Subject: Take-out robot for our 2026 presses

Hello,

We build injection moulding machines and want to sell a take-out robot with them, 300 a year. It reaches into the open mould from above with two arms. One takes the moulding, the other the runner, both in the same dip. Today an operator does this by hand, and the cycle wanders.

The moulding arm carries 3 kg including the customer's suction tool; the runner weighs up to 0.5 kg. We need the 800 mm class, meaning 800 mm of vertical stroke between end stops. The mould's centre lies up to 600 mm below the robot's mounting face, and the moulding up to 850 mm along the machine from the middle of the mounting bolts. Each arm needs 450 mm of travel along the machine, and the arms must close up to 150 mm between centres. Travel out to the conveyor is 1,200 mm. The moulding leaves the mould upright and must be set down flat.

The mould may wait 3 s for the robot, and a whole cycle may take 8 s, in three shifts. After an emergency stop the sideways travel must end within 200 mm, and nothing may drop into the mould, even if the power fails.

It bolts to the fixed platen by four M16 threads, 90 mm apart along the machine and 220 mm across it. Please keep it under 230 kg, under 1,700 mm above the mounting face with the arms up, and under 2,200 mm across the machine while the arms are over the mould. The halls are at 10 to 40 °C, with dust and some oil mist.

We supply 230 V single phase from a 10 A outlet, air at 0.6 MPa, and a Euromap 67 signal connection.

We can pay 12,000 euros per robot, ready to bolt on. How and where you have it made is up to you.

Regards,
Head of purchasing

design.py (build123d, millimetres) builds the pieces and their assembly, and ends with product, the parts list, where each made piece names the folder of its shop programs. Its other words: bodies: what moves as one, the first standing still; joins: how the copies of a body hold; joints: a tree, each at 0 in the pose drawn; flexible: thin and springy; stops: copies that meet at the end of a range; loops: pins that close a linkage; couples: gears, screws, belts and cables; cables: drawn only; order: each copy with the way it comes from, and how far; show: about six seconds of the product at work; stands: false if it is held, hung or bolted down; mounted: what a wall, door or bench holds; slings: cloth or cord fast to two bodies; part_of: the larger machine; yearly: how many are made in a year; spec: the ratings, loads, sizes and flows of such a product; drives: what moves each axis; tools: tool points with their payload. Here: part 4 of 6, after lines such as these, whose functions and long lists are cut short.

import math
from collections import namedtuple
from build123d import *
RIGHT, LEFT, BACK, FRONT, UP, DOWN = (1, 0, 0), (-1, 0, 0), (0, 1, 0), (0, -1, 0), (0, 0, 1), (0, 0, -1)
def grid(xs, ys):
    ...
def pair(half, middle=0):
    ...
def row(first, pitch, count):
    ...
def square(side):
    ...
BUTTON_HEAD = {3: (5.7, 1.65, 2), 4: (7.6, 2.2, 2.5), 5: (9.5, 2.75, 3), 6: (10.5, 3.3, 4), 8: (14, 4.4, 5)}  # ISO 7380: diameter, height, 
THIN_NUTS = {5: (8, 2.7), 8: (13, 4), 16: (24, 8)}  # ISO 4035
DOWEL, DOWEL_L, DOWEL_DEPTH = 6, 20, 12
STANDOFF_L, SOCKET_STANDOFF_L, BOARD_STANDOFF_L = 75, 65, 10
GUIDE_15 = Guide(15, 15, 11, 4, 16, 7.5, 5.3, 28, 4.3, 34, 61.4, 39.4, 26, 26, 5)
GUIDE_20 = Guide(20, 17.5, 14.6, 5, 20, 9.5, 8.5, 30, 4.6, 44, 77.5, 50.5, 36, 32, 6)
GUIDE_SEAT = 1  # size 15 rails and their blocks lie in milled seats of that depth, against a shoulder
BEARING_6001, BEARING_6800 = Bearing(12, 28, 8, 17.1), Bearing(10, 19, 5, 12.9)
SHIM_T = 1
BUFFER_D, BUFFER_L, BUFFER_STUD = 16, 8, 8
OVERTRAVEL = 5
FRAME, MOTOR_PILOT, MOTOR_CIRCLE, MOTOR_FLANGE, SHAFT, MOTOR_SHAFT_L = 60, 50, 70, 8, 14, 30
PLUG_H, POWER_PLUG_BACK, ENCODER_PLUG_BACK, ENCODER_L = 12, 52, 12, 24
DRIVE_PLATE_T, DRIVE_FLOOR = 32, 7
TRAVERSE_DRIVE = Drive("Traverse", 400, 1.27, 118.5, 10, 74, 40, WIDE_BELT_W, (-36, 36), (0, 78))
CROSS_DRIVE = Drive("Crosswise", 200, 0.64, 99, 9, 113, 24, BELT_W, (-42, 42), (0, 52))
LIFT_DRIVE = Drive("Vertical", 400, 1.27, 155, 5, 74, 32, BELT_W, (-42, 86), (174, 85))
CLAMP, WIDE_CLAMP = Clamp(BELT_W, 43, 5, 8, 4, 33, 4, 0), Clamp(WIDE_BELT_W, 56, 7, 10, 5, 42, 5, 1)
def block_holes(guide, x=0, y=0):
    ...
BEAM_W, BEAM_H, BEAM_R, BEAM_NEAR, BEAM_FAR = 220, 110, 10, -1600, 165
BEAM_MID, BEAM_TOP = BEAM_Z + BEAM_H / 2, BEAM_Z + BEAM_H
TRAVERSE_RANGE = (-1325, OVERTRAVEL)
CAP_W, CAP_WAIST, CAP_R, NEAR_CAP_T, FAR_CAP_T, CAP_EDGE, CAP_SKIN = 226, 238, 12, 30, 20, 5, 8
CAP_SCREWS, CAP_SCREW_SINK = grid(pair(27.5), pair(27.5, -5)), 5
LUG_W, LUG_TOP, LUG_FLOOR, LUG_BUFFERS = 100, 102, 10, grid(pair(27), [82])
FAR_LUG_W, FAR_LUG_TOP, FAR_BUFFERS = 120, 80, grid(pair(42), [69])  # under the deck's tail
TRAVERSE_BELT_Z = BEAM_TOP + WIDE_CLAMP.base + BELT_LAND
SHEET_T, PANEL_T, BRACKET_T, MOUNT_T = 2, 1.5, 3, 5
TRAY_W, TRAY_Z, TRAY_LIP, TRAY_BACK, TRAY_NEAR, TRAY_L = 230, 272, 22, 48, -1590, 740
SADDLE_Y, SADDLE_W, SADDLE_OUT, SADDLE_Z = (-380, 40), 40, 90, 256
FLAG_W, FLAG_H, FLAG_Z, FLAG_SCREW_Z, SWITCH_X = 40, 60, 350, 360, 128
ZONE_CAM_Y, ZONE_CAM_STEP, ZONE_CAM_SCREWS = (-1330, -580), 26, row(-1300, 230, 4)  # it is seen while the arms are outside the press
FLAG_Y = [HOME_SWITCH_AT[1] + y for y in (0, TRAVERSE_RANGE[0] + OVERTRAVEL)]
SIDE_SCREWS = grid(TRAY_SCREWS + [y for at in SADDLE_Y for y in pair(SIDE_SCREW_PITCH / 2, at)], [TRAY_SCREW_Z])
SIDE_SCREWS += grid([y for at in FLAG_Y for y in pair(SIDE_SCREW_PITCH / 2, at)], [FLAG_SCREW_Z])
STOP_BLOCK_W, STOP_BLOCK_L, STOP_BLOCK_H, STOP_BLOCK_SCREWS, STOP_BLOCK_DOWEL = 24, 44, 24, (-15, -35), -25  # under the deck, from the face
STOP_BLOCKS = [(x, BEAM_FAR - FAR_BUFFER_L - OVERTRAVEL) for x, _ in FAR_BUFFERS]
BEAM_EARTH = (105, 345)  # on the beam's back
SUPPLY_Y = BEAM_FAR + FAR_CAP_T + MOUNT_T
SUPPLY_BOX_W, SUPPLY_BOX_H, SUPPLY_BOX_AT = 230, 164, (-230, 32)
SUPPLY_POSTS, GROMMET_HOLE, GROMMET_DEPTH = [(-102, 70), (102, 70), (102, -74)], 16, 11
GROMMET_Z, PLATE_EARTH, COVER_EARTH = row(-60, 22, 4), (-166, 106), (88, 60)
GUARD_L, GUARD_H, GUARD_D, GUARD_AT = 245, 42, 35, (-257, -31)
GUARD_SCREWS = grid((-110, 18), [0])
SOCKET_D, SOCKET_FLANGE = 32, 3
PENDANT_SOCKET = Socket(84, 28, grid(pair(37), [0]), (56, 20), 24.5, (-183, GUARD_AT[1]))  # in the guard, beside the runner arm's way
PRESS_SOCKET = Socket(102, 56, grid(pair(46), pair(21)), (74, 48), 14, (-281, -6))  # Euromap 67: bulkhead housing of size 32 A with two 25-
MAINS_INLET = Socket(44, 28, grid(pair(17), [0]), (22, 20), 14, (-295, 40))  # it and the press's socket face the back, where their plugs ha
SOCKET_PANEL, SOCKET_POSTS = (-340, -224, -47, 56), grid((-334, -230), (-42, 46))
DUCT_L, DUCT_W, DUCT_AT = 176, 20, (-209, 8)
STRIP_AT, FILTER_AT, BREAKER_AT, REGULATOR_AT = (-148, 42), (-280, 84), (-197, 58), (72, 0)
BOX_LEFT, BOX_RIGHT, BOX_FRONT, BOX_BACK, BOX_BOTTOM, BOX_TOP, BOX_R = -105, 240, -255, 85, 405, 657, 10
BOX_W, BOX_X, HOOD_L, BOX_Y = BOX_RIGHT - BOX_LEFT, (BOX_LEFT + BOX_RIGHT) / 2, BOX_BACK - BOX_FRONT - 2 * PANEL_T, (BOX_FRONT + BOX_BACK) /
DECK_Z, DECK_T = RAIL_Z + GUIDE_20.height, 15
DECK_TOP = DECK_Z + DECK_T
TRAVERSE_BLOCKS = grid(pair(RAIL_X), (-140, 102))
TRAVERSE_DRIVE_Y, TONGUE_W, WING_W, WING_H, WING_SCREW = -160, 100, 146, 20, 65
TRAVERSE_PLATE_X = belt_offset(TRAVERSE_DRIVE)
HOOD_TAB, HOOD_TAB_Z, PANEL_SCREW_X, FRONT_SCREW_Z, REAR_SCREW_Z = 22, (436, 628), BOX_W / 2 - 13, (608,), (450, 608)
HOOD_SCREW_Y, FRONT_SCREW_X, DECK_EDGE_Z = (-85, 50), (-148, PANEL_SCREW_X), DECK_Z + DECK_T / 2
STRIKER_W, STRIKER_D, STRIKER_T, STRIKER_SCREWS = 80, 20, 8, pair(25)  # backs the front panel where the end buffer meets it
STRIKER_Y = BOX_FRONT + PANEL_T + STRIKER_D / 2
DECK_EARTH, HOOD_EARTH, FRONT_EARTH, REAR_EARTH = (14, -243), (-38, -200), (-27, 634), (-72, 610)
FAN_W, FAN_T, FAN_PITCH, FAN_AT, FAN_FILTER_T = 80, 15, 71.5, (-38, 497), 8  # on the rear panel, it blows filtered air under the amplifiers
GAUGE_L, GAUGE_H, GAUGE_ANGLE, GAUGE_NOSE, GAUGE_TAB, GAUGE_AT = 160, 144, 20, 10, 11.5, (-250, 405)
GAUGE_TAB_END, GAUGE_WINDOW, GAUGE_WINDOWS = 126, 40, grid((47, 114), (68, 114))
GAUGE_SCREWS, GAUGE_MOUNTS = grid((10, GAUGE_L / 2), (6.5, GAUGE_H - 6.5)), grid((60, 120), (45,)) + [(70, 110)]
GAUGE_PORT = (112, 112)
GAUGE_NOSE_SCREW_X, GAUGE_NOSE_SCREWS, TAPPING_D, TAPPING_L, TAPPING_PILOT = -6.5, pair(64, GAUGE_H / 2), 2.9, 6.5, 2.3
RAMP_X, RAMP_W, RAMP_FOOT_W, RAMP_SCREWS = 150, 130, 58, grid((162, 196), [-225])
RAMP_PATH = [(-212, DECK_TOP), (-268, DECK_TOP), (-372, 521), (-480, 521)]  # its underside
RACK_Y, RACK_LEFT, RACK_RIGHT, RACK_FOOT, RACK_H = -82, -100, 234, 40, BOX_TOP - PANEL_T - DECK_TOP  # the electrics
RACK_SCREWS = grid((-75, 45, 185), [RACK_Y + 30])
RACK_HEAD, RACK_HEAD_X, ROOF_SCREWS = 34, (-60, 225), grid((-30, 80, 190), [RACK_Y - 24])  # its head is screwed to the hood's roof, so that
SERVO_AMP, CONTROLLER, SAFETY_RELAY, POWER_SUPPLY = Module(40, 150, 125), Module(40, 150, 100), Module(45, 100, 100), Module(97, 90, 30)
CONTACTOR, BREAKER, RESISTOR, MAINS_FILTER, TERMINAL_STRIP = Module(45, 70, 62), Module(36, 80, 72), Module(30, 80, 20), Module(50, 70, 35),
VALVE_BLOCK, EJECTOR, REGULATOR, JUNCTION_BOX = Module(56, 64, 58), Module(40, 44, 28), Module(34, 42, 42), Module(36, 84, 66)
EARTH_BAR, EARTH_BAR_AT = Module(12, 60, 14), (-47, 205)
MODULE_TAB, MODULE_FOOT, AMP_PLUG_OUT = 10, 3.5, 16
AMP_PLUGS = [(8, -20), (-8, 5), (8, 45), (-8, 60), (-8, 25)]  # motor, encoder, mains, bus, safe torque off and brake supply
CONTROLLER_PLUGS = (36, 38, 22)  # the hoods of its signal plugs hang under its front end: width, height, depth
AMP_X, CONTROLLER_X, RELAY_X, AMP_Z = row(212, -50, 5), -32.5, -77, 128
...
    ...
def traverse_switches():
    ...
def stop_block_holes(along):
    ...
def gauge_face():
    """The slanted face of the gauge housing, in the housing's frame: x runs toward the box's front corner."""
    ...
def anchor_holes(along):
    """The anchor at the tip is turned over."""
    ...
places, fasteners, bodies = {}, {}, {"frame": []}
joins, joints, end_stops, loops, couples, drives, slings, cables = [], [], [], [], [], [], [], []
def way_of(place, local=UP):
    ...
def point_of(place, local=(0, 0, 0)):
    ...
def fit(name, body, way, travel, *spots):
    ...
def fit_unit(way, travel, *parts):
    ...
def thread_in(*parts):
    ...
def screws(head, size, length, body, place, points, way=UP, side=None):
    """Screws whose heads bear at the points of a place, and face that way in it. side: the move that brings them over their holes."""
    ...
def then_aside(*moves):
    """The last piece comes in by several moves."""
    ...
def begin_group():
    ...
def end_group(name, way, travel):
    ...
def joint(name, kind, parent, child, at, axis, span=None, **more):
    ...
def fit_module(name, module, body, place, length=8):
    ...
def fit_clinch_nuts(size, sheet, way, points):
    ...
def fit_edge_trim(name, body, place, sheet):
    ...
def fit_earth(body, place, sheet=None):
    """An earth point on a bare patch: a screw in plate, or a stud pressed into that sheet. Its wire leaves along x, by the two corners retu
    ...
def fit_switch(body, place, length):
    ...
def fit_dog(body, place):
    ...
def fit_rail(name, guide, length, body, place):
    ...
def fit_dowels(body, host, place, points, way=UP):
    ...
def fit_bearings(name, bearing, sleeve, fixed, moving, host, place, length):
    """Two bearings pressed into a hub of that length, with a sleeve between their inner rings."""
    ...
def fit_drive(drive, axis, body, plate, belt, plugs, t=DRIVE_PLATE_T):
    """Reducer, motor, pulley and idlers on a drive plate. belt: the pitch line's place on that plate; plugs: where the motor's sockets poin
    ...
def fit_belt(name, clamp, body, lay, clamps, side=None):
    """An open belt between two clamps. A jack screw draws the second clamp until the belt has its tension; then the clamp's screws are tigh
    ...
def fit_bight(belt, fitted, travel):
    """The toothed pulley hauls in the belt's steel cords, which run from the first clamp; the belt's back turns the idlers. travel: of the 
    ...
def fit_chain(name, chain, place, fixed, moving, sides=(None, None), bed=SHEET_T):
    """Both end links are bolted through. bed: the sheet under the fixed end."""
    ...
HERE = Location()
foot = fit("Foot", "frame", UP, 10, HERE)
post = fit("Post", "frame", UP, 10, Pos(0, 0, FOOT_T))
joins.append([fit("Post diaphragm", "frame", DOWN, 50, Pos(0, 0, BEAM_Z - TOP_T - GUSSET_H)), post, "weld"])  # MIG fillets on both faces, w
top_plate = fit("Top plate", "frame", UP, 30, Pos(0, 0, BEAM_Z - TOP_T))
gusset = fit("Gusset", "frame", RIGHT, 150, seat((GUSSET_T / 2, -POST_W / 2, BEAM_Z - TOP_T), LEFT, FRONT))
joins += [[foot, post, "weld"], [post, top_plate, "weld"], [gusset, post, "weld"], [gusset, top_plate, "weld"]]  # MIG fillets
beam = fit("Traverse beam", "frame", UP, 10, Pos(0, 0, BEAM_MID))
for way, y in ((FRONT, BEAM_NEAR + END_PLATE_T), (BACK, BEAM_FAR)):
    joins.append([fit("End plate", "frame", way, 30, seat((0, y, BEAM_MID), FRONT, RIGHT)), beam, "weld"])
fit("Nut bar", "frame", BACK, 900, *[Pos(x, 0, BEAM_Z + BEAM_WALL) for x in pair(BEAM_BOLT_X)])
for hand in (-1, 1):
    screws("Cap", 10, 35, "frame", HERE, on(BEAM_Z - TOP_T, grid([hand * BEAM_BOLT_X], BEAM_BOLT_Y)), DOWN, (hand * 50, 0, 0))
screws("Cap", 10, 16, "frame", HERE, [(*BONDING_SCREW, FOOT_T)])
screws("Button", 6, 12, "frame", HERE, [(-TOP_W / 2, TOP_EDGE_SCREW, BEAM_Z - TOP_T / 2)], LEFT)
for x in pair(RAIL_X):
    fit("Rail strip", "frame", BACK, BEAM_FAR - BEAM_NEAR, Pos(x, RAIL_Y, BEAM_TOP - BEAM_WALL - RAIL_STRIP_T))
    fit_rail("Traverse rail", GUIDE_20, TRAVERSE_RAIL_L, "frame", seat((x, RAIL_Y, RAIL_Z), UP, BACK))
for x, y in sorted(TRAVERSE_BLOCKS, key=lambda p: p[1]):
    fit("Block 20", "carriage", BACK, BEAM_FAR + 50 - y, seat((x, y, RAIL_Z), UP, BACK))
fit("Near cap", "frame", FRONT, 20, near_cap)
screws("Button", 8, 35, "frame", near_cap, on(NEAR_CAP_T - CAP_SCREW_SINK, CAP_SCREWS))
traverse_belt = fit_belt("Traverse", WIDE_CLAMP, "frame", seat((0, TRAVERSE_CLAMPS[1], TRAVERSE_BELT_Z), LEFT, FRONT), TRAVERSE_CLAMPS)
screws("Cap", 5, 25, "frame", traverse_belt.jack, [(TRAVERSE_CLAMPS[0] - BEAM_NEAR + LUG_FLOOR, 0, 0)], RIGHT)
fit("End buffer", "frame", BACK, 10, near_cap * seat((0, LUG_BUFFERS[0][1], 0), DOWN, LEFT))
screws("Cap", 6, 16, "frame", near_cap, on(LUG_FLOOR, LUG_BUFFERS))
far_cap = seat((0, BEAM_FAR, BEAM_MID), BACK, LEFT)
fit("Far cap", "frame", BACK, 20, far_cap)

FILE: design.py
far_buffers = fit("Far buffer", "frame", FRONT, 10, *[far_cap * seat(p, DOWN, LEFT) for p in on(0, FAR_BUFFERS[::-1])])
screws("Cap", 6, 16, "frame", far_cap, on(LUG_FLOOR, FAR_BUFFERS))
fit("Chain tray", "frame", RIGHT, 20, Pos(BEAM_W / 2, TRAY_NEAR, TRAY_Z))
saddles = fit("Cable saddle", "frame", RIGHT, 20, *[Pos(BEAM_W / 2, y, SADDLE_Z) for y in SADDLE_Y])
fit("Home flag", "frame", RIGHT, 20, *[seat((BEAM_W / 2, y, FLAG_Z), RIGHT, BACK) for y in FLAG_Y])
screws("Button", 5, 8, "frame", HERE, [(BEAM_W / 2 + SHEET_T, y, z) for y, z in SIDE_SCREWS], RIGHT)
fit("Zone cam", "frame", RIGHT, 20, Pos(BEAM_W / 2, 0, FLAG_Z))
screws("Button", 5, 8, "frame", HERE, [(BEAM_W / 2 + PANEL_T, y, FLAG_SCREW_Z) for y in ZONE_CAM_SCREWS], RIGHT)
beam_earth = fit_earth("frame", seat((BEAM_W / 2, *BEAM_EARTH), RIGHT, BACK))

# Supply station
supply = seat((0, SUPPLY_Y, BEAM_MID), FRONT, RIGHT)


def supply_back(at, along=LEFT):
    return supply * seat((*at, 0), DOWN, along)


def fit_socket(name, socket, place, length):
    fit(name, "frame", way_of(place), 40, place)
    screws("Button", 4, length, "frame", place, on(SOCKET_FLANGE, socket.holes))


fit("Supply plate", "frame", BACK, 20, supply)
screws("Button", 8, 35, "frame", supply, on(0, CAP_SCREWS), DOWN)
guard = supply * Pos(0, 0, MOUNT_T)
fit("Socket guard", "frame", FRONT, 20, guard)
screws("Button", 4, 6, "frame", guard, on(PANEL_T, shifted(GUARD_SCREWS, GUARD_AT)))
fit_socket("Pendant socket", PENDANT_SOCKET, guard * Pos(*PENDANT_SOCKET.at, PANEL_T), 10)
fit("Wiring duct", "frame", FRONT, 20, supply * Pos(*DUCT_AT, MOUNT_T))
screws("Button", 4, 8, "frame", supply, on(MOUNT_T + MODULE_FOOT, grid(pair(DUCT_L / 2 - 15, DUCT_AT[0]), [DUCT_AT[1]])))
fit_module("Terminal strip", TERMINAL_STRIP, "frame", supply_back(STRIP_AT))
fit_module("Mains filter", MAINS_FILTER, "frame", supply_back(FILTER_AT, BACK))
fit_module("Breaker", BREAKER, "frame", supply_back(BREAKER_AT))
fit_module("Filter regulator", REGULATOR, "frame", supply_back(REGULATOR_AT, BACK))
plate_earth = fit_earth("frame", supply_back(PLATE_EARTH, FRONT))
fit("Standoff M4x75", "frame", BACK, 10, *[supply_back(at) for at in shifted(SUPPLY_POSTS, SUPPLY_BOX_AT)])
fit("Standoff M4x65", "frame", BACK, 10, *[supply_back(at) for at in SOCKET_POSTS])
socket_panel = supply * Pos(0, 0, -SOCKET_STANDOFF_L - BRACKET_T)
fit("Socket panel", "frame", BACK, 10, socket_panel)
screws("Button", 4, 8, "frame", socket_panel, on(0, SOCKET_POSTS), DOWN)
for name, housing in (("Press socket", PRESS_SOCKET), ("Mains inlet", MAINS_INLET)):
    fit_socket(name, housing, socket_panel * seat((*housing.at, 0), DOWN, LEFT), 6)

# Traverse carriage and its drive
deck = Pos(0, 0, DECK_Z)
begin_group()
deck_copy = fit("Deck", "carriage", UP, 10, deck)
for place in traverse_switches():
    fit_switch("carriage", place, 25)
fit_dowels("carriage", deck_copy, HERE, on(DECK_Z + DOWEL_L / 2, stop_block_holes([STOP_BLOCK_DOWEL])), DOWN)
stop_blocks = fit("Stop block", "carriage", DOWN, 20, *[Pos(*at, DECK_Z) for at in STOP_BLOCKS])
screws("Cap", 6, 25, "carriage", HERE, on(DECK_TOP, stop_block_holes(STOP_BLOCK_SCREWS)))
fit("Striker", "carriage", DOWN, 10, Pos(0, STRIKER_Y, DECK_Z - STRIKER_T))
screws("Cap", 5, 20, "carriage", HERE, on(DECK_TOP, grid(STRIKER_SCREWS, [STRIKER_Y])))
deck_earth = fit_earth("carriage", seat((*DECK_EARTH, DECK_TOP), UP, LEFT))
end_group("deck", UP, 30)
screws("Cap", 5, 12, "carriage", deck, [(x + a, y + b, DECK_T - 8) for x, y in TRAVERSE_BLOCKS for b, a in block_holes(GUIDE_20)])
joint("traverse", "slide", "frame", "carriage", (0, 0, DECK_Z), BACK, TRAVERSE_RANGE)
begin_group()
drive_plate = seat((TRAVERSE_PLATE_X + DRIVE_PLATE_T, TRAVERSE_DRIVE_Y, TRAVERSE_BELT_Z), LEFT, FRONT)
fit("Traverse drive plate", "carriage", UP, 10, drive_plate)
traverse = fit_drive(TRAVERSE_DRIVE, "traverse", "carriage", drive_plate, HERE, UP)
end_group("traverse drive", UP, 50)
screws("Cap", 6, 30, "carriage", HERE, on(DECK_TOP + WING_H, grid([TRAVERSE_PLATE_X + DRIVE_PLATE_T / 2], pair(WING_SCREW, TRAVERSE_DRIVE_Y))))
fit_bight(traverse_belt, traverse, FRONT)


def rack_back(x):
    return seat((x, RACK_Y + MOUNT_T, DECK_TOP + AMP_Z), BACK, LEFT)


def rack_front(x, z):
    return seat((x, RACK_Y, DECK_TOP + z), FRONT, RIGHT)


# Electrics and valves
fit("Rack", "carriage", UP, 20, Pos(0, RACK_Y, DECK_TOP))
screws("Button", 5, 12, "carriage", HERE, on(DECK_TOP + MOUNT_T, RACK_SCREWS))
for name, module, at in (("Valve block", VALVE_BLOCK, VALVES_AT), ("Vacuum ejector", EJECTOR, EJECTOR_AT), ("Braking resistor", RESISTOR, RESISTOR_AT)):
    fit_module(name, module, "carriage", Pos(*at, DECK_TOP), 12)
for name, module, x in (*[("Servo amplifier", SERVO_AMP, x) for x in AMP_X], ("Motion controller", CONTROLLER, CONTROLLER_X), ("Safety relay", SAFETY_RELAY, RELAY_X)):
    fit_module(name, module, "carriage", rack_back(x))
for name, module, x in (("Power supply", POWER_SUPPLY, POWER_SUPPLY_X), *[("Contactor", CONTACTOR, x) for x in CONTACTOR_X]):
    fit_module(name, module, "carriage", rack_front(x, SWITCHGEAR_Z))
fit_module("Earth bar", EARTH_BAR, "carriage", rack_front(*EARTH_BAR_AT) * Rot(0, 0, 90))
fit("Standoff M3x10", "carriage", FRONT, 10, *[rack_front(*at) for at in shifted(BOARD_HOLES, BOARD_AT)])
io_board = rack_front(*BOARD_AT) * Pos(0, 0, BOARD_STANDOFF_L)
fit("IO board", "carriage", FRONT, 20, io_board)
screws("Cap", 3, 6, "carriage", io_board, on(BOARD_T, BOARD_HOLES))


def fit_box_panel(name, back, way, earth):
    """back: its rear face."""
    begin_group()
    panel = fit(name, "carriage", way, 10, seat((BOX_X, back, BOX_BOTTOM), FRONT, RIGHT))
    fit_edge_trim("Window trim", "carriage", seat((0, back, 0), FRONT, RIGHT), panel)
    inside = seat((earth[0], back, earth[1]), BACK, LEFT) if way is FRONT else seat((earth[0], back - PANEL_T, earth[1]), FRONT, UP)
    corners = fit_earth("carriage", inside, panel)
    end_group(name.lower(), way, 15)
    return corners


# The wide chain
fit("Chain ramp", "carriage", FRONT, 60, Pos(RAMP_X, BOX_FRONT, DECK_TOP))
screws("Button", 5, 12, "carriage", HERE, on(DECK_TOP + BRACKET_T, RAMP_SCREWS))
WIDE_CHAIN_PLACE = seat(WIDE_CHAIN_AT, RIGHT, BACK)
fit_chain("Traverse chain", WIDE_CHAIN, WIDE_CHAIN_PLACE, "frame", "carriage", ((0, 100, 0), None))

# Crosswise beam
cross = Pos(0, CROSS_Y, CROSS_Z)
fit_dowels("carriage", deck_copy, HERE, on(DECK_TOP - DOWEL_L / 2, ROOT_DOWELS))
fit("Root bracket", "carriage", UP, 20, cross)
screws("Cap", 8, 25, "carriage", HERE, on(DECK_TOP + 13, ROOT_BOLTS))
begin_group()
fit("Crosswise beam", "carriage", UP, 10, cross)
for v in pair(CROSS_RAIL_V):
    fit_rail("Crosswise rail", GUIDE_15, CROSS_RAIL_L, "carriage", cross * seat((CROSS_RAIL_X, 0, v), FRONT, RIGHT))
screws("Button", 5, 8, "carriage", cross, on(-CROSS_H / 2, CROSS_FLOOR_SCREWS), DOWN)


def fit_cross_stop(x, toward):
    place = cross * seat((x, -GUIDE_SEAT, 0), FRONT, RIGHT)
    fit("Stop bracket", "carriage", FRONT, 20, place)
    screws("Cap", 5, 20, "carriage", place, on(14, STOP_SCREWS))
    fit_switch("carriage", place * seat((0, STOP_SWITCH, STOP_STEP[1]), UP, BACK), 25)
    return fit("Buffer", "carriage", (toward, 0, 0), 10, place * seat((toward * STOP_W / 2, *STOP_BUFFER), (toward, 0, 0)))


root_buffer = fit_cross_stop(STOP_X[1], -1)
fit_module("Junction box", JUNCTION_BOX, "carriage", seat((*JUNCTION_AT, CROSS_Z - CROSS_H / 2), DOWN, BACK))
end_group("crosswise beam", UP, 220)
screws("Cap", 8, 35, "carriage", cross, [(x, CROSS_D + ROOT_WALL, v) for x, v in grid(ROOT_SCREW_X, pair(CROSS_PAD_V))], BACK)


def fit_small_case(name, body, at):
    place = at * seat((0, 0, 0), FRONT, RIGHT)
    fit(name, body, FRONT, 10, place)
    screws("Cap", 3, 10, body, place, [(0, 0, 6)])


def cylinder_forces(cylinder):
    """Pulling and pushing."""
    return [AIR_MPA * math.pi / 4 * (cylinder.bore**2 - rod**2) for rod in (cylinder.rod, 0)]


def fit_wrist(body, end):
    """end: the arm's lower end."""
    pivot = seat(WRIST_AT, FRONT, RIGHT)
    nose = Pos(point_of(pivot, (ROD_X, CLEVIS_TOP, 0)))
    begin_group()
    barrel_copy, piston = fit_unit(DOWN, 20, ("Wrist cylinder", body, nose), ("Wrist piston", "wrist piston", nose))
    for z in WRIST_SWITCH_Z:  # each is slid to the piston's magnet at one end of the flip
        switch = nose * seat((-WRIST_CYLINDER.w / 2, GROOVES[0], z), LEFT, UP)
        fit("Wrist switch", body, UP, WRIST_CYLINDER.length, switch)
        fit("Set screw M3x5", body, LEFT, 8, switch * Pos(GROOVE_SCREW, 0, 0))
    fit("Wrist mount", body, UP, 10, end)
    screws("Cap", 5, 55, body, nose, on(WRIST_CYLINDER.length + WRIST_FLANGE_T + PLUG_L, grid([0], TAIL_SCREWS)))
    begin_group()
    fork = fit("Rod fork", "wrist piston", DOWN, 10, Pos(point_of(pivot, ROD_PIN)))
    fit("Wrist link", "wrist link", DOWN, 50, pivot * seat((*CRANK_PIN, 0), UP, Vector(ROD_PIN) - Vector(CRANK_PIN)))
    joins.append([fit("Dowel 6x18", "wrist piston", FRONT, 25, pivot * Pos(*ROD_PIN, -FORK_PIN_L / 2)), fork, "press"])
    end_group("fork and link", DOWN, 20)
    fit("Clevis", body, DOWN, 120, pivot)
    screws("Cap", 4, 55, body, nose, on(CLEVIS_ROOF + NOSE_SCREW_SINK - CLEVIS_TOP, NOSE_SCREWS), DOWN)
    begin_group()
    block = fit("Flip block", "flip", FRONT, 10, pivot)
    fit_bearings("Wrist bearing", BEARING_6800, "Wrist sleeve", body, "flip", block, pivot * Pos(0, 0, -FLIP_W / 2), FLIP_W)
    end_group("flip block", LEFT, 60)
    fit("Shim 10x13x1", body, LEFT, 30, pivot * Pos(0, 0, -FLIP_W / 2 - SHIM_T), pivot * Pos(0, 0, FLIP_W / 2))
    fit("Wrist pin", body, FRONT, 70, pivot * Pos(0, 0, -CLEVIS_GAP / 2))
    joins.append([fit("Dowel 6x36", "flip", FRONT, 50, pivot * Pos(*CRANK_PIN, -18)), block, "press"])
    lip = TOOL_BOTTOM + TOOL_T
    fit("Thin nut M5", body, LEFT, 10, *[pivot * seat((CLEVIS_WAIST, WRIST_STOPS[0], z), LEFT) for z in pair(CLEVIS_EAR)])
    upright = fit("Wrist stop", body, LEFT, WRIST_STOP_STUD + 2, *[pivot * seat((TOOL_FACE + TOOL_T + BUFFER_L, WRIST_STOPS[0], z), LEFT) for z in pair(CLEVIS_EAR)])
    fit("Thin nut M5", body, RIGHT, 10, pivot * seat((CLEVIS_RIGHT, WRIST_STOPS[1], CLEVIS_EAR), RIGHT))
    stops = [upright[0], screws("Button", 5, 16, body, pivot, [(-lip - BUFFER_L - BUTTON_HEAD[5][1], WRIST_STOPS[1], CLEVIS_EAR)], RIGHT)]
    tool_plate = fit("Tool plate", "flip", (-1, 0, -1), 30, pivot)
    buffer = fit("Wrist buffer", "flip", UP, 10, pivot * seat((WRIST_STOPS[1], lip, CLEVIS_EAR), BACK))
    end_stops.extend({"joint": "wrist", "at": at, "between": list(copies)} for at, *copies in zip((0, 90), (tool_plate, buffer), stops))
    screws("Sunk", 5, 16, "flip", pivot, [(TOOL_FACE, TOOL_FACE_SCREW, z) for z in TOOL_SCREWS], LEFT)
    screws("Sunk", 5, 16, "flip", pivot, [(TOOL_LIP_SCREW, TOOL_BOTTOM, z) for z in TOOL_SCREWS], FRONT)
    side = nose * Pos(WRIST_CYLINDER.w / 2, 0, 0)
    fit("Flow control elbow", body, RIGHT, 10, *[side * seat((0, y, z), RIGHT, UP) for y, z in WRIST_PORTS])
    begin_group()
    fit("Hose cover", body, RIGHT, 10, side)
    fit("Vacuum coupling", body, DOWN, 14, side * Pos(*VACUUM_AT, -6))
    fit("Thin nut M8", body, UP, 8, side * Pos(*VACUUM_AT, 0))
    then_aside((-25, 0, 0))
    end_group("hose cover", RIGHT, 30)
    screws("Cap", 3, 25, body, side, [(HOSE_COVER_D, y, z) for y, z in HOSE_COVER_SCREWS], RIGHT)
    fit_small_case("Wrist connector", body, nose * Pos(0, -WRIST_CYLINDER.d / 2, CONNECTOR_Z))
    end_group("wrist", DOWN, 60)
    fit_small_case("Tool socket", body, end * Pos(TOOL_SOCKET_AT[0], -ARM_D / 2, TOOL_SOCKET_AT[1]))
    joint("wrist", "hinge", body, "flip", WRIST_AT, FRONT, (0, 90))
    joint("wrist link", "hinge", "flip", "wrist link", point_of(pivot, CRANK_PIN), FRONT)
    joint("wrist piston", "slide", body, "wrist piston", point_of(nose), UP, (-WRIST_LIFT, WRIST_CYLINDER.stroke - WRIST_LIFT))
    loops.append({"between": ["wrist link", "wrist piston"], "at": point_of(pivot, ROD_PIN), "axis": FRONT})
    pull, push = cylinder_forces(WRIST_CYLINDER)  # pulling, it ends the flip with its least torque; pushing, it holds the tool upright
    drives.append({"joint": "wrist", "by": [barrel_copy, piston], "rated": round(pull * wrist_pins(90)[2], 1), "peak": round(push * wrist_pins(0)[2], 1), "speed": 225})


def fit_gripper(body, end):
    middle = Pos(GRIP_AT)
    nose = middle * Pos(0, 0, JAW_FRAME_TOP)
    begin_group()
    fit("Gripper holder", body, UP, 10, end)
    begin_group()
    barrel_copy, piston = fit_unit(DOWN, 20, ("Gripper cylinder", body, nose), ("Gripper piston", "gripper piston", nose))
    fit("Thin nut M16", body, UP, GRIP_STUD_L + 3, Pos(*GRIP_AT[:2], RUNNER.bottom - HOLDER_H - THIN_NUTS[GRIP_STUD][1]))
    end_group("gripper cylinder", DOWN, 20)
    frame = fit("Jaw frame", body, DOWN, 40, middle)
    yoke = fit("Jaw yoke", "gripper piston", DOWN, 45, middle * seat((0, 0, JAW_DRIVE), RIGHT, BACK))  # alone in the frame it turns freely, while a spanner holds the rod's flats
    jaws = (("rear jaw", middle), ("front jaw", middle * Rot(0, 0, 180)))
    for jaw, turn in jaws:
        begin_group()
        fit("Jaw lever", jaw, UP, 10, turn * seat((-(YOKE_T + JOINT_PLAY) / 2 - LEVER_T, JAW_PIVOT, 0), RIGHT, BACK))
        pad = turn * seat((0, PAD_T + JAW_GAP / 2, 0), FRONT, RIGHT)
        fit("Jaw pad", jaw, way_of(pad), 10, pad)
        screws("Cap", 3, 10, jaw, pad, on(PAD_T - PAD_SINK, grid([-(YOKE_T + LEVER_T + JOINT_PLAY) / 2], PAD_SCREWS)))
        end_group(jaw, way_of(turn, BACK), 40)
    joins.append([fit("Dowel 4x20", "gripper piston", RIGHT, 30, middle * seat((-10, 0, JAW_DRIVE), RIGHT)), yoke, "press"])
    for jaw, turn in jaws:
        joins.append([fit("Dowel 4x30", body, RIGHT, 35, turn * seat((-15, JAW_PIVOT, 0), RIGHT)), frame, "press"])
        joint(jaw, "hinge", body, jaw, point_of(turn, (0, JAW_PIVOT, 0)), way_of(turn, RIGHT), (0, JAW_SWING))
        slot = way_of(turn, Vector(0, -JAW_PIVOT, JAW_DRIVE).normalized())
        loops.append({"between": [jaw, "gripper piston"], "at": point_of(middle, (0, 0, JAW_DRIVE)), "axis": RIGHT, "type": "slot", "along": slot})
    fit("Flow control elbow", body, BACK, 10, *[nose * seat((x, GRIP_CYLINDER.d / 2, z), BACK, UP) for x, z in GRIP_PORTS])
    fit_small_case("Runner switch", body, nose * Pos(0, -GRIP_CYLINDER.d / 2, GRIP_SWITCH_Z))
    end_group("gripper", DOWN, 50)
    joint("gripper", "slide", body, "gripper piston", point_of(nose), DOWN, (0, GRIP_STROKE))
    pull, push = cylinder_forces(GRIP_CYLINDER)  # pulling, it shuts the jaws
    drives.append({"joint": "gripper", "by": [barrel_copy, piston], "rated": round(pull), "peak": round(push), "speed": 40})


closing_switch = seat((SHELF_W / 2, SHELF_SWITCH_Y, DRIVE_PLATE_T - SHELF_SWITCH_UP), RIGHT, UP)  # on the runner's shelf

def fit_arm_unit(arm, cross_range, after):
    """A carriage with both its drives and its arm is built aside, and slid onto the rails from the beam's tip."""
    h, name = arm.hand, arm.name
    sled, body, outward = f"{name.lower()} carriage", f"{name.lower()} arm", (arm.hand, 0, 0)
    across, lift = f"{name.lower()} crosswise", f"{name.lower()} vertical"
    plate = seat((arm.face, PLATE_BACK, CROSS_Z), FRONT, RIGHT)
    middle = arm.face - h * arm.w / 2
    begin_group()
    plate_copy = fit(f"{name} carriage", sled, FRONT, 10, plate)
    lift_blocks = fit("Block 15", sled, FRONT, 20, *[seat((middle, ARM_Y + ARM_D / 2, CROSS_Z + v), BACK, UP) for v in LIFT_BLOCKS])
    screws("Cap", 4, 10, sled, plate, on(BLOCK_SCREW_SINK, handed(h, [p for v in LIFT_BLOCKS for p in block_holes(GUIDE_15, -arm.w / 2, v)])), DOWN)
    fit("Block 15", sled, BACK, 20, *[plate * Pos(*at, GUIDE_SEAT - GUIDE_15.height) for at in handed(h, CROSS_BLOCKS)])
    screws("Cap", 4, 10, sled, plate, on(PLATE_T - BLOCK_SCREW_SINK, handed(h, [p for at in CROSS_BLOCKS for p in block_holes(GUIDE_15, *at)])))
    shelf = seat((arm.face + h * SHELF_U, PLATE_BACK, SHELF_Z + DRIVE_PLATE_T), DOWN, LEFT)
    begin_group()
    fit("Motor shelf", sled, UP, 10, shelf)
    cross_drive = fit_drive(CROSS_DRIVE, across, sled, shelf, Pos(0, CROSS_BELT_Y - PLATE_BACK) * Rot(0, 0, 180), BACK)
    if arm is PRODUCT:
        fit_dog(sled, shelf * seat((-SHELF_W / 2, SHELF_SWITCH_Y, DRIVE_PLATE_T + SHELF_DOG_DROP), DOWN, LEFT))
    else:
        fit_switch(sled, shelf * closing_switch, 25)
    end_group(f"{across} drive", BACK, 40)
    screws("Cap", 6, 20, sled, plate, on(PLATE_T - 6.5, handed(h, grid(pair(SHELF_SCREW, SHELF_U), [SHELF_MID - CROSS_Z]))))
    fit_dowels(sled, plate_copy, plate, on(PLATE_T - DOWEL_L / 2, handed(h, LIFT_PLATE_DOWELS)))
    lift_plate = plate * Pos(0, 0, PLATE_T)
    fit(f"{name} drive plate", sled, FRONT, 20, lift_plate)
    screws("Cap", 6, 35, sled, lift_plate, on(LIFT_PLATE_T - LIFT_PLATE_SINK, handed(h, LIFT_PLATE_SCREWS)))
    lift_drive = fit_drive(LIFT_DRIVE, lift, sled, lift_plate, seat((h * LIFT_BELT_U, 0, 0), (0, 0, -h), BACK), outward, LIFT_PLATE_T)

    end, (low, high) = Pos(arm.face, ARM_Y, arm.bottom), lift_rail_ends(arm)
    stops = []

    def spine(z):
        return seat((middle, ARM_Y + ARM_D / 2, z), BACK, UP)

    def fit_rail_stop(z):
        stops.append(fit("Rail stop", body, BACK, 20, spine(z)))
        screws("Cap", 4, 16, body, spine(z), [(0, 0, GUIDE_15.h - 6)])

    begin_group()
    fit(f"{name} arm", body, UP, 10, end)
    fit_rail(f"{name} rail", GUIDE_15, lift_rail_length(arm), body, spine((low + high) / 2))
    fit_rail_stop(low - RAIL_STOP_L / 2)
    end_group(body, DOWN, arm.top - CROSS_Z - PLATE_LOW + 20)
    fit_rail_stop(high + RAIL_STOP_L / 2)
    (fit_wrist if arm is PRODUCT else fit_gripper)(body, end)
    screws("Button", arm.screw, 12, body, HERE, [(middle + x, ARM_Y - ARM_D / 2, arm.bottom + z) for x, z in arm.screws], FRONT)
    sunk = ARM_RAIL_WALL + PLUG_PLAY + (6 - LOCK_TIP) / 2 - LOCK_SCREW_L
    fit("Cone screw M6x10", body, BACK, LOCK_SCREW_L + 2, *[end * seat((h * u, ARM_D / 2 - sunk, z), BACK) for u, z in LOCK_SCREWS])
    belt = fit_belt(name, CLAMP, body, seat((arm.face + h * LIFT_BELT_U, ARM_Y, arm.clamps[0]), (0, h, 0), UP), arm.clamps)
    fit_bight(belt, lift_drive, UP)
    cap = Pos(arm.face, ARM_Y, arm.top)
    fit(f"{name} arm cap", body, UP, 10, cap)
    screws("Button", 4, 12, body, cap, on(ARM_CAP_T, handed(h, arm_cap_screws(arm))))
    screws("Cap", 4, 25, body, belt.jack, [(arm.top + ARM_CAP_T - arm.clamps[1], 0, 0)], RIGHT)

    hanger = seat((arm.face + h * HANGER_U, PLATE_BACK, CROSS_Z + PLATE_LOW - BRACKET_T * (h < 0)), (0, 0, -h), outward)
    underside = CROSS_Z + PLATE_LOW - BRACKET_T
    begin_group()
    fit("Switch hanger", sled, DOWN, 10, hanger)
    fit_switch(sled, seat((arm.face + h * (HANGER_U + HANGER_SWITCH), ARM_Y, underside), DOWN, (-h, 0, 0)), 20)
    end_group(f"{name.lower()} home switch", DOWN, 5)
    then_aside((h * 60, 0, 0))
    screws("Button", 4, 10, sled, HERE, [(arm.face + h * (HANGER_U + u), PLATE_BACK - PLATE_T / 2, underside) for u in HANGER_SCREWS], DOWN)
    fit_dog(sled, plate * seat((h * PLATE_OUT, DOG_V, PLATE_T / 2), BACK, outward))
    fit("Standoff M4x75", sled, FRONT, 10, *[lift_plate * Pos(at) for at in handed(h, COVER_SCREWS)])
    cover_y = PLATE_FRONT - STANDOFF_L
    begin_group()
    cover = fit(f"{name} cover", sled, FRONT, 10, seat((arm.face, cover_y - PANEL_T, CROSS_Z), BACK, LEFT))
    fit_edge_trim("Slot trim", sled, seat((arm.face, cover_y - PANEL_T * (h < 0), CROSS_Z), (0, -h, 0), outward), cover)
    end_group(f"{name.lower()} cover", FRONT, 85)  # for service it swings aside on the hoses, with the chain stay
    screws("Button", 4, 8, sled, lift_plate, on(STANDOFF_L + PANEL_T, handed(h, COVER_SCREWS)))
    stay_x, fin_x = arm.face + h * (PLATE_OUT + BRACKET_T), arm.face - h * (arm.w + BRACKET_T)
    fit("Chain stay", sled, outward, 10, seat((min(stay_x, stay_x - h * BRACKET_T), LIFT_CHAIN_Y, LIFT_CHAIN_Z), RIGHT, BACK))
    screws("Button", 4, 10, sled, HERE, [(stay_x, PLATE_BACK - PLATE_T / 2, LIFT_CHAIN_Z + v) for v in STAY_SCREWS], outward)
    fit("Chain fin", body, (-h, 0, 0), 10, seat((min(fin_x, fin_x + h * BRACKET_T), LIFT_CHAIN_Y, arm.chain_z), RIGHT, BACK))
    screws("Button", 4, 8, body, HERE, [(fin_x, ARM_Y + ARM_SPINE, arm.chain_z + z) for z in FIN_SCREWS], (-h, 0, 0))
    fit_chain(f"{name} arm chain", lift_chain(arm), lift_chain_place(arm), sled, body, ((0, 0, -40), (0, 0, -30)), BRACKET_T)
    if arm is PRODUCT:
        gantry = Pos(arm.face - SHELF_U - SHELF_W / 2, GANTRY_Y, SHELF_Z)
        fit("Chain gantry", sled, LEFT, 10, gantry)
        screws("Button", 5, 12, sled, gantry, [(-BRACKET_T, PLATE_BACK + y - GANTRY_Y, DRIVE_PLATE_T / 2) for y in SHELF_TAIL_SCREWS], LEFT)
    else:
        shelf_top = Pos(arm.face + SHELF_U, PLATE_BACK, SHELF_Z + DRIVE_PLATE_T)
        fit("Chain tongue", sled, UP, 10, shelf_top)
        screws("Button", 5, 12, sled, shelf_top, on(BRACKET_T, SHELF_TOP_SCREWS))
        fit("Spacing bumper", sled, LEFT, 10, plate * seat((PLATE_IN, BUMPER_V, PLATE_T / 2), LEFT))
        screws("Button", 4, 8, sled, plate, [(PLATE_IN, v, PLATE_T / 2) for v in EDGE_SCREWS], LEFT)
    end_group(f"{name.lower()} unit", LEFT, arm.face + PLATE_OUT + 20 - CROSS_TIP)
    joint(across, "slide", "carriage", sled, (arm.face, CROSS_Y, CROSS_Z), RIGHT, cross_range, after=after)
    joint(lift, "slide", sled, body, (middle, ARM_Y + ARM_D / 2, CROSS_Z), UP, (OVERTRAVEL - arm.stroke, OVERTRAVEL))
    end_stops.extend({"joint": lift, "at": at, "between": list(copies)} for at, *copies in zip((OVERTRAVEL, OVERTRAVEL - arm.stroke), stops, lift_blocks))
    return cross_drive, lift_drive


def lift_chain_place(arm):
    return seat((arm.face + arm.hand * LIFT_CHAIN_U, LIFT_CHAIN_Y, LIFT_CHAIN_Z), (0, arm.hand, 0), (-arm.hand, 0, 0))


runner_drives = fit_arm_unit(RUNNER, (PRODUCT_OUT - CLOSING, RUNNER_IN), {"product crosswise": PRODUCT_OUT})
product_drives = fit_arm_unit(PRODUCT, (PRODUCT_OUT, RUNNER_IN + CLOSING), {"runner crosswise": RUNNER_IN})
tip_buffer = fit_cross_stop(STOP_X[0], 1)
fit_dowels("carriage", "Crosswise beam-1", cross, [(at + x, CROSS_D + ANCHOR_T - DOWEL_L, CROSS_PAD_V) for at, x in anchor_holes(ANCHOR_DOWELS)], BACK)
for x, place in zip(CROSS_CLAMPS, (seat((0, 0, 0), BACK, LEFT), seat((0, ANCHOR_T, 0), FRONT, RIGHT))):
    anchor = Pos(x, CROSS_BACK, CROSS_Z + CROSS_BELT_V)
    fit("Belt anchor", "carriage", BACK, 10, anchor * place)
screws("Button", 6, 20, "carriage", cross, [(at + x, CROSS_D + ANCHOR_T, CROSS_PAD_V) for at, x in anchor_holes(ANCHOR_SCREWS)], BACK)
fit("Jack block", "carriage", UP, 40, anchor * seat((JACK_AT, 0, 0), FRONT, RIGHT))
screws("Button", 5, 16, "carriage", anchor, [(JACK_AT, ANCHOR_T, v) for v in JACK_SCREWS], BACK)
cross_belt = fit_belt("Crosswise", CLAMP, "carriage", seat((CROSS_CLAMPS[0], CROSS_BELT_Y, CROSS_Z + CROSS_BELT_V), DOWN, RIGHT), CROSS_CLAMPS, (0, 0, 60))
for cross_drive, _ in (product_drives, runner_drives):
    fit_bight(cross_belt, cross_drive, LEFT)
screws("Cap", 4, 35, "carriage", cross_belt.jack, [(JACK_AT + JACK_T / 2, 0, 0)], RIGHT)
cross_cap = seat((CROSS_TIP, CROSS_Y, CROSS_Z), FRONT, RIGHT)
fit("Crosswise cap", "carriage", LEFT, 20, cross_cap)
screws("Cap", 5, 12, "carriage", cross_cap, [(-CROSS_CAP_WALL, v, CROSS_PAD / 2 - CROSS_D) for v in pair(CROSS_PAD_V)], LEFT)
fit("Crosswise tray", "carriage", BACK, 20, Pos(0, CROSS_BACK, CROSS_TRAY_Z))
screws("Button", 5, 12, "carriage", cross, [(x, CROSS_D + SHEET_T, -CROSS_PAD_V) for x in CROSS_TRAY_SCREWS], BACK)
fit_chain("Product chain", PRODUCT_CHAIN, seat(PRODUCT_CHAIN_AT, FRONT, RIGHT), "carriage", "product carriage", ((40, 0, 0), None))
fit_chain("Runner chain", RUNNER_CHAIN, seat(RUNNER_CHAIN_AT, FRONT, RIGHT), "carriage", "runner carriage", ((40, 0, 0), None))
joins += [[*thread_in(("Cable tie", "frame", place)), saddle, "linked"] for saddle, place in zip(saddles, places["Cable saddle"])]
end_stops += [
    {"joint": "traverse", "at": TRAVERSE_RANGE[0], "between": ["Front panel-1", "End buffer-1"]},
    {"joint": "traverse", "at": TRAVERSE_RANGE[1], "between": [stop_blocks[0], far_buffers[0]]},
    {"joint": "product crosswise", "at": PRODUCT_OUT, "between": ["Product carriage-1", tip_buffer]},
    {"joint": "product crosswise", "at": RUNNER_IN + CLOSING, "between": ["Product carriage-1", "Spacing bumper-1"]},
    {"joint": "runner crosswise", "at": PRODUCT_OUT - CLOSING, "between": ["Spacing bumper-1", "Product carriage-1"]},
    {"joint": "runner crosswise", "at": RUNNER_IN, "between": ["Runner carriage-1", root_buffer]},
]


# Once the cables lie, the two boxes are closed. The hood goes on with its fan, rear panel and gauge housing; their lines are plugged in through the
# open front, and the front panel comes last. For service it comes off first, and hangs on the loop of its earth wire.
begin_group()
hood = fit("Hood", "carriage", UP, 10, Pos(BOX_X, BOX_Y, BOX_BOTTOM))
fit_clinch_nuts(4, hood, BACK, [(x, BOX_FRONT + 2 * PANEL_T, z) for x, z in grid(pair(PANEL_SCREW_X, BOX_X), FRONT_SCREW_Z)])
fit_clinch_nuts(4, hood, FRONT, [(x, BOX_BACK - 2 * PANEL_T, z) for x, z in grid(pair(PANEL_SCREW_X, BOX_X), REAR_SCREW_Z)])
fit_clinch_nuts(4, hood, RIGHT, [(BOX_LEFT + PANEL_T, y, z) for y, z in shifted(GAUGE_MOUNTS, GAUGE_AT)])
hood_earth = fit_earth("carriage", seat((*HOOD_EARTH, BOX_TOP - PANEL_T), DOWN, BACK), hood)
rear_earth = fit_box_panel("Rear panel", BOX_BACK, BACK, REAR_EARTH)
screws("Button", 4, 8, "carriage", HERE, [(x, BOX_BACK, z) for x, z in grid(pair(PANEL_SCREW_X, BOX_X), REAR_SCREW_Z)], BACK)
fan = seat((FAN_AT[0], BOX_BACK, FAN_AT[1]), BACK, LEFT)
fit("Fan", "carriage", FRONT, 30, fan * seat((0, 0, -PANEL_T), DOWN, LEFT))
fit("Fan filter", "carriage", BACK, 10, fan)
screws("Button", 4, 20, "carriage", fan, on(FAN_FILTER_T, square(FAN_PITCH)))
gauge = Pos(BOX_LEFT, *GAUGE_AT)
fit("Grommet", "carriage", LEFT, 10, gauge * seat((0, *GAUGE_PORT), LEFT))
gauge_panel = gauge * Location(gauge_face())
begin_group()
housing = fit("Gauge housing", "carriage", LEFT, 20, gauge)
for tab, inward in ((GAUGE_SCREWS[::2], 20), (GAUGE_SCREWS[1::2], -20)):
    fit_clinch_nuts(3, housing, way_of(gauge_panel, DOWN), [gauge_face().from_local_coords(p) + gauge.position for p in on(-PANEL_T, tab)])
    then_aside((0, 0, inward), way_of(gauge_panel, (0, 0, 30)))
fit("Tapping screw 2.9x6.5", "carriage", FRONT, 10, *[gauge * seat((GAUGE_NOSE_SCREW_X, 0, z), FRONT) for z in GAUGE_NOSE_SCREWS])
end_group("gauge housing", LEFT, 20)
screws("Button", 4, 8, "carriage", gauge, [(-PANEL_T, y, z) for y, z in GAUGE_MOUNTS], LEFT)
panel_copy = fit("Gauge panel", "carriage", way_of(gauge_panel), 20, gauge_panel)
screws("Button", 3, 6, "carriage", gauge_panel, on(PANEL_T, GAUGE_SCREWS))
vacuum_switch = gauge_panel * Pos(*GAUGE_WINDOWS[1], PANEL_T)
joins.append([fit("Vacuum switch", "carriage", way_of(gauge_panel), 30, vacuum_switch), panel_copy, "snap"])
end_group("hood", UP, 260)
for x, way in ((BOX_LEFT, LEFT), (BOX_RIGHT, RIGHT)):
    screws("Button", 4, 8, "carriage", HERE, [(x, y, DECK_EDGE_Z) for y in HOOD_SCREW_Y], way)
screws("Button", 5, 8, "carriage", HERE, on(BOX_TOP, ROOF_SCREWS))
front_earth = fit_box_panel("Front panel", BOX_FRONT + PANEL_T, FRONT, FRONT_EARTH)
then_aside((0, 0, BOX_TOP - BOX_BOTTOM))
front_screws = grid(pair(PANEL_SCREW_X), FRONT_SCREW_Z) + grid(FRONT_SCREW_X, [DECK_EDGE_Z])
screws("Button", 4, 8, "carriage", HERE, [(BOX_X + x, BOX_FRONT, z) for x, z in front_screws], FRONT)
supply_cover = supply * Pos(*SUPPLY_BOX_AT, -STANDOFF_L - PANEL_T)
begin_group()
cover_earth = fit_earth("frame", supply_cover * seat((*COVER_EARTH, PANEL_T), UP, FRONT), fit("Supply cover", "frame", BACK, 10, supply_cover))
fit("Grommet", "frame", FRONT, 25, *[supply_cover * seat((SUPPLY_BOX_W / 2, z, STANDOFF_L + PANEL_T - GROMMET_DEPTH), RIGHT) for z in GROMMET_Z])
end_group("supply cover", BACK, 85)
screws("Button", 4, 8, "frame", supply_cover, on(0, SUPPLY_POSTS), DOWN)

# ---- Cables and air lines but for their ends. A route is a list of (body, corner); a point with its heading is passed as it is.
POWER_D, ENCODER_D, LEAD_D, THIN_D, AIR_D, VACUUM_D = 7, 6, 4, 3, 4, 6
SHEATH, LEAD, TUBE, EARTH = "black rubber", "grey plastic", "black plastic", "green plastic"
BEND = 3  # radius over diameter
LAYER, MOTOR_LANES, HOSE_LANES = 4, row(-12, 8, 4), row(-13, 6.5, 5)
PORT_LANES = [*square(10), (0, 0)]
PLUG_Y, SOCKET_Y = RACK_Y + MOUNT_T + SERVO_AMP.d + AMP_PLUG_OUT / 2, RACK_Y - BOARD_STANDOFF_L - BOARD_T - 10
HOSE_Z, MOTOR_Z = CROSS_CHAIN_Z + LAYER, CROSS_CHAIN_Z - LAYER
LOW_Z, HIGH_Z, OVER_RACK = DECK_TOP + 24, DECK_TOP + 37, BOX_TOP - 8  # the two layers in the rack's windows, and the way over its left corner
PLUG_BLOCK_Y = RACK_Y + MOUNT_T + CONTROLLER.d - CONTROLLER_PLUGS[2]


def via(body, *corners):
    return [(body, Vector(corner), None) for corner in corners]


def wire(d, finish, *parts):
    """Rounds each corner of the route."""
    route, through = [stop for part in parts for stop in part], []
    legs = [b[1] - a[1] for a, b in zip(route, route[1:])]
    turns = [0, *[0 if stop[2] else math.tan(math.radians(a.get_angle(b)) / 2) for stop, a, b in zip(route[1:], legs, legs[1:])], 0]
    for k, (body, corner, heading) in enumerate(route):
        if turns[k] < 0.01:
            through.append((body, corner, heading or legs[min(k, len(legs) - 1)]))
        else:
            radius = min(max(BEND * d + 1, 2 * d / turns[k]), *[(legs[j].length - 0.5) / (turns[j] + turns[j + 1]) for j in (k - 1, k)])
            before, after = legs[k - 1].normalized(), legs[k].normalized()
            arc = zip(turn_points(corner - before, corner, corner + after, radius), (before, before + after, after))
            through += [(body, at, way) for at, way in arc]
    cables.append({"d": d, "finish": finish, "through": [[body, tuple(round(v, 1) for v in at), tuple(round(v, 3) for v in way.normalized())] for body, at, way in through]})


def in_chain(chain, place, fixed, moving, lane, layer=0):
    """lane: across the chain; layer: toward the inside of its loop."""
    line = centre_line(chain.path)
    shares = sorted({round(line.param_at_point(vertex), 3) for vertex in line.vertices()} | {0, 1})
    shares = sorted(shares + [(a + b) / 2 for a, b in zip(shares, shares[1:]) if (line % a).dot(line % b) < 0.5])
    return [(moving if s == 1 else fixed, Vector(point_of(place, line @ s + (line % s).cross(Vector(UP)) * layer + Vector(0, 0, lane))), Vector(way_of(place, line % s))) for s in shares]


def amp_plug(amp, plug, dx=0, dz=0):
    return Vector(AMP_X[amp] - AMP_PLUGS[plug][0] + dx, PLUG_Y, DECK_TOP + AMP_Z + AMP_PLUGS[plug][1] + dz)


def motor_plug(fitted, plug):
    """The point in front of the motor's socket for the power lead (0) or the encoder lead (1), and then where the lead meets the motor."""
    back = (POWER_PLUG_BACK, ENCODER_PLUG_BACK)[plug] - fitted.drive.motor_l
    return [Vector(point_of(fitted.motor, (0, FRAME / 2 + PLUG_H + out, back))) for out in (32, 0)]


def from_board(socket, out=16):
    x, z = shifted([BOARD_SOCKETS[socket]], BOARD_AT)[0]
    return [Vector(x, SOCKET_Y - y, DECK_TOP + z) for y in (0, out)]


def board_to_rack(socket, z, out=16):
    """From a socket of the IO board down and back through the rack's window."""
    plug, front = from_board(socket, out)
    return [plug, front, (front.X, front.Y, z), (front.X, RACK_Y + 30, z)]


def from_controller(y, z):
    """Out of the side of its plugs' hoods."""
    return [(CONTROLLER_X + CONTROLLER_PLUGS[0] / 2 + x, PLUG_BLOCK_Y + y, z) for x in (0, 15)]


def to_earth_bar(along, out):
    return [(EARTH_BAR_AT[0] + along, RACK_Y - EARTH_BAR.d - y, DECK_TOP + EARTH_BAR_AT[1]) for y in (out, 0)]

def wire_supply():
    def on_plate(at, out):
        return (at[0], SUPPLY_Y + out, BEAM_MID + at[1])

    def inside(d, finish, *corners):
        wire(d, finish, via("frame", *[on_plate(*corner) for corner in corners]))

    panel, over, step = SOCKET_STANDOFF_L + BRACKET_T, STANDOFF_L - 5.5, 0.7 * BREAKER.d
    (x, y), (feed, load) = MAINS_INLET.at, [(BREAKER_AT[0], z) for z in pair(BREAKER.h / 2 - 7, BREAKER_AT[1])[::-1]]
    inside(6, SHEATH, ((x, y), panel - MAINS_INLET.behind), ((x, y), 20), ((x, FILTER_AT[1] - MAINS_FILTER.w / 2), 20))
    start, end = (FILTER_AT[0] + 25, feed[1]), (STRIP_AT[0] - 10, load[1])
    inside(6, SHEATH, (start, MAINS_FILTER.d), (start, over), (feed, over), (feed, step))
    inside(6, SHEATH, (load, step), (load, over), (end, over), (end, TERMINAL_STRIP.d))
    wire(THIN_D, EARTH, via("frame", plate_earth[0], (*plate_earth[0][:2], BEAM_MID + STRIP_AT[1] + TERMINAL_STRIP.h / 2)))
    x, slack = SUPPLY_BOX_AT[0] + COVER_EARTH[0], STRIP_AT[1] - 65
    loop = [((x, slack), STANDOFF_L - 2.5), ((x, slack), 45), ((x, STRIP_AT[1]), 45), ((x, STRIP_AT[1]), TERMINAL_STRIP.d)]
    wire(THIN_D, EARTH, via("frame", cover_earth[0], *[on_plate(*corner) for corner in loop]))

    wall, strip, top = SUPPLY_BOX_AT[0] + SUPPLY_BOX_W / 2, STRIP_AT[0] + TERMINAL_STRIP.w / 2, DECK_TOP + SWITCHGEAR_Z

    def through_grommet(x, k, off=0):
        """Out of the cover, and up over the regulator."""
        z = SUPPLY_BOX_AT[1] + GROMMET_Z[k] + off
        return [on_plate((at, z), out) for at, out in ((x, GROMMET_DEPTH), (wall + 30, GROMMET_DEPTH), (0, REGULATOR.d + 10))]

    start, x = through_grommet(strip, 2, -2.5), CAP_WAIST / 2 + 4
    wire(THIN_D, EARTH, via("frame", *start, (x, *start[-1][1:]), (x, BEAM_FAR - 5, BEAM_EARTH[1]), *beam_earth[::-1]))
    air, pressure = ([on_plate((REGULATOR_AT[0] + REGULATOR.h / 2, REGULATOR_AT[1] + z), out)] for z, out in ((0, 20), (-10, 32)))
    pendant = through_grommet(PENDANT_SOCKET.at[0] + (PENDANT_SOCKET.cutout[0] - 1) / 2, 0)
    press = [on_plate(PRESS_SOCKET.at, panel - PRESS_SOCKET.behind), *through_grommet(PRESS_SOCKET.at[0], 1)]
    riser = TRAVERSE_DRIVE_Y - 58

    def to_controller(x, height):
        return [(CONTROLLER_X + x, y, z) for y, z in ((riser, height), (RACK_Y - 53, LOW_Z), (PLUG_BLOCK_Y, LOW_Z))]

    lines = (  # its start, diameter, place on the saddles, lane in the chain, height at which it leaves the riser, its way on
        (air, 8, 20, -52, top - 50, [(VALVES_AT[0], riser, top - 50), (VALVES_AT[0], riser, DECK_TOP + VALVE_BLOCK.d)]),
        (pressure, THIN_D, 28, -46.3, top - 39, to_controller(-13, top - 39)),
        (pendant, 8, 36, -40.5, top - 28, to_controller(-5.5, top - 28)),
        (press, 12, 49, -29.5, top - 12, to_controller(6.5, top - 12)),
        (through_grommet(strip, 2, 2.5), 4, 59, -20.5, DECK_TOP + EARTH_BAR_AT[1], to_earth_bar(26, 34)),
        (through_grommet(strip, 3), 10, 68, -12.5, top + 28, [(CONTACTOR_X[0] + 6.5, RACK_Y - 0.7 * CONTACTOR.d, top + 28)]),
    )
    for start, d, out, lane, height, end in lines:
        x, lying, chain_x = BEAM_W / 2 + out, SADDLE_Z + SHEET_T + d / 2 + 0.3, WIDE_CHAIN_AT[0] + lane
        side = [(x, *start[-1][1:]), (x, SADDLE_Y[1] + 60, lying), (x, SADDLE_Y[0] - 60, lying), (x, -640, lying - 6), (chain_x, TRAY_NEAR + TRAY_L + 30, WIDE_CHAIN_AT[2])]
        ramp = [(chain_x, RAMP_PATH[2][0] + 5, WIDE_CHAIN_AT[2] + WIDE_CHAIN.path[-1][1]), (chain_x, RAMP_PATH[1][0] - 12, DECK_TOP + 32), (chain_x, riser, DECK_TOP + 32), (chain_x, riser, height)]
        wire(d, SHEATH, via("frame", *start, *side), in_chain(WIDE_CHAIN, WIDE_CHAIN_PLACE, "frame", "carriage", lane), via("carriage", *ramp, *end))
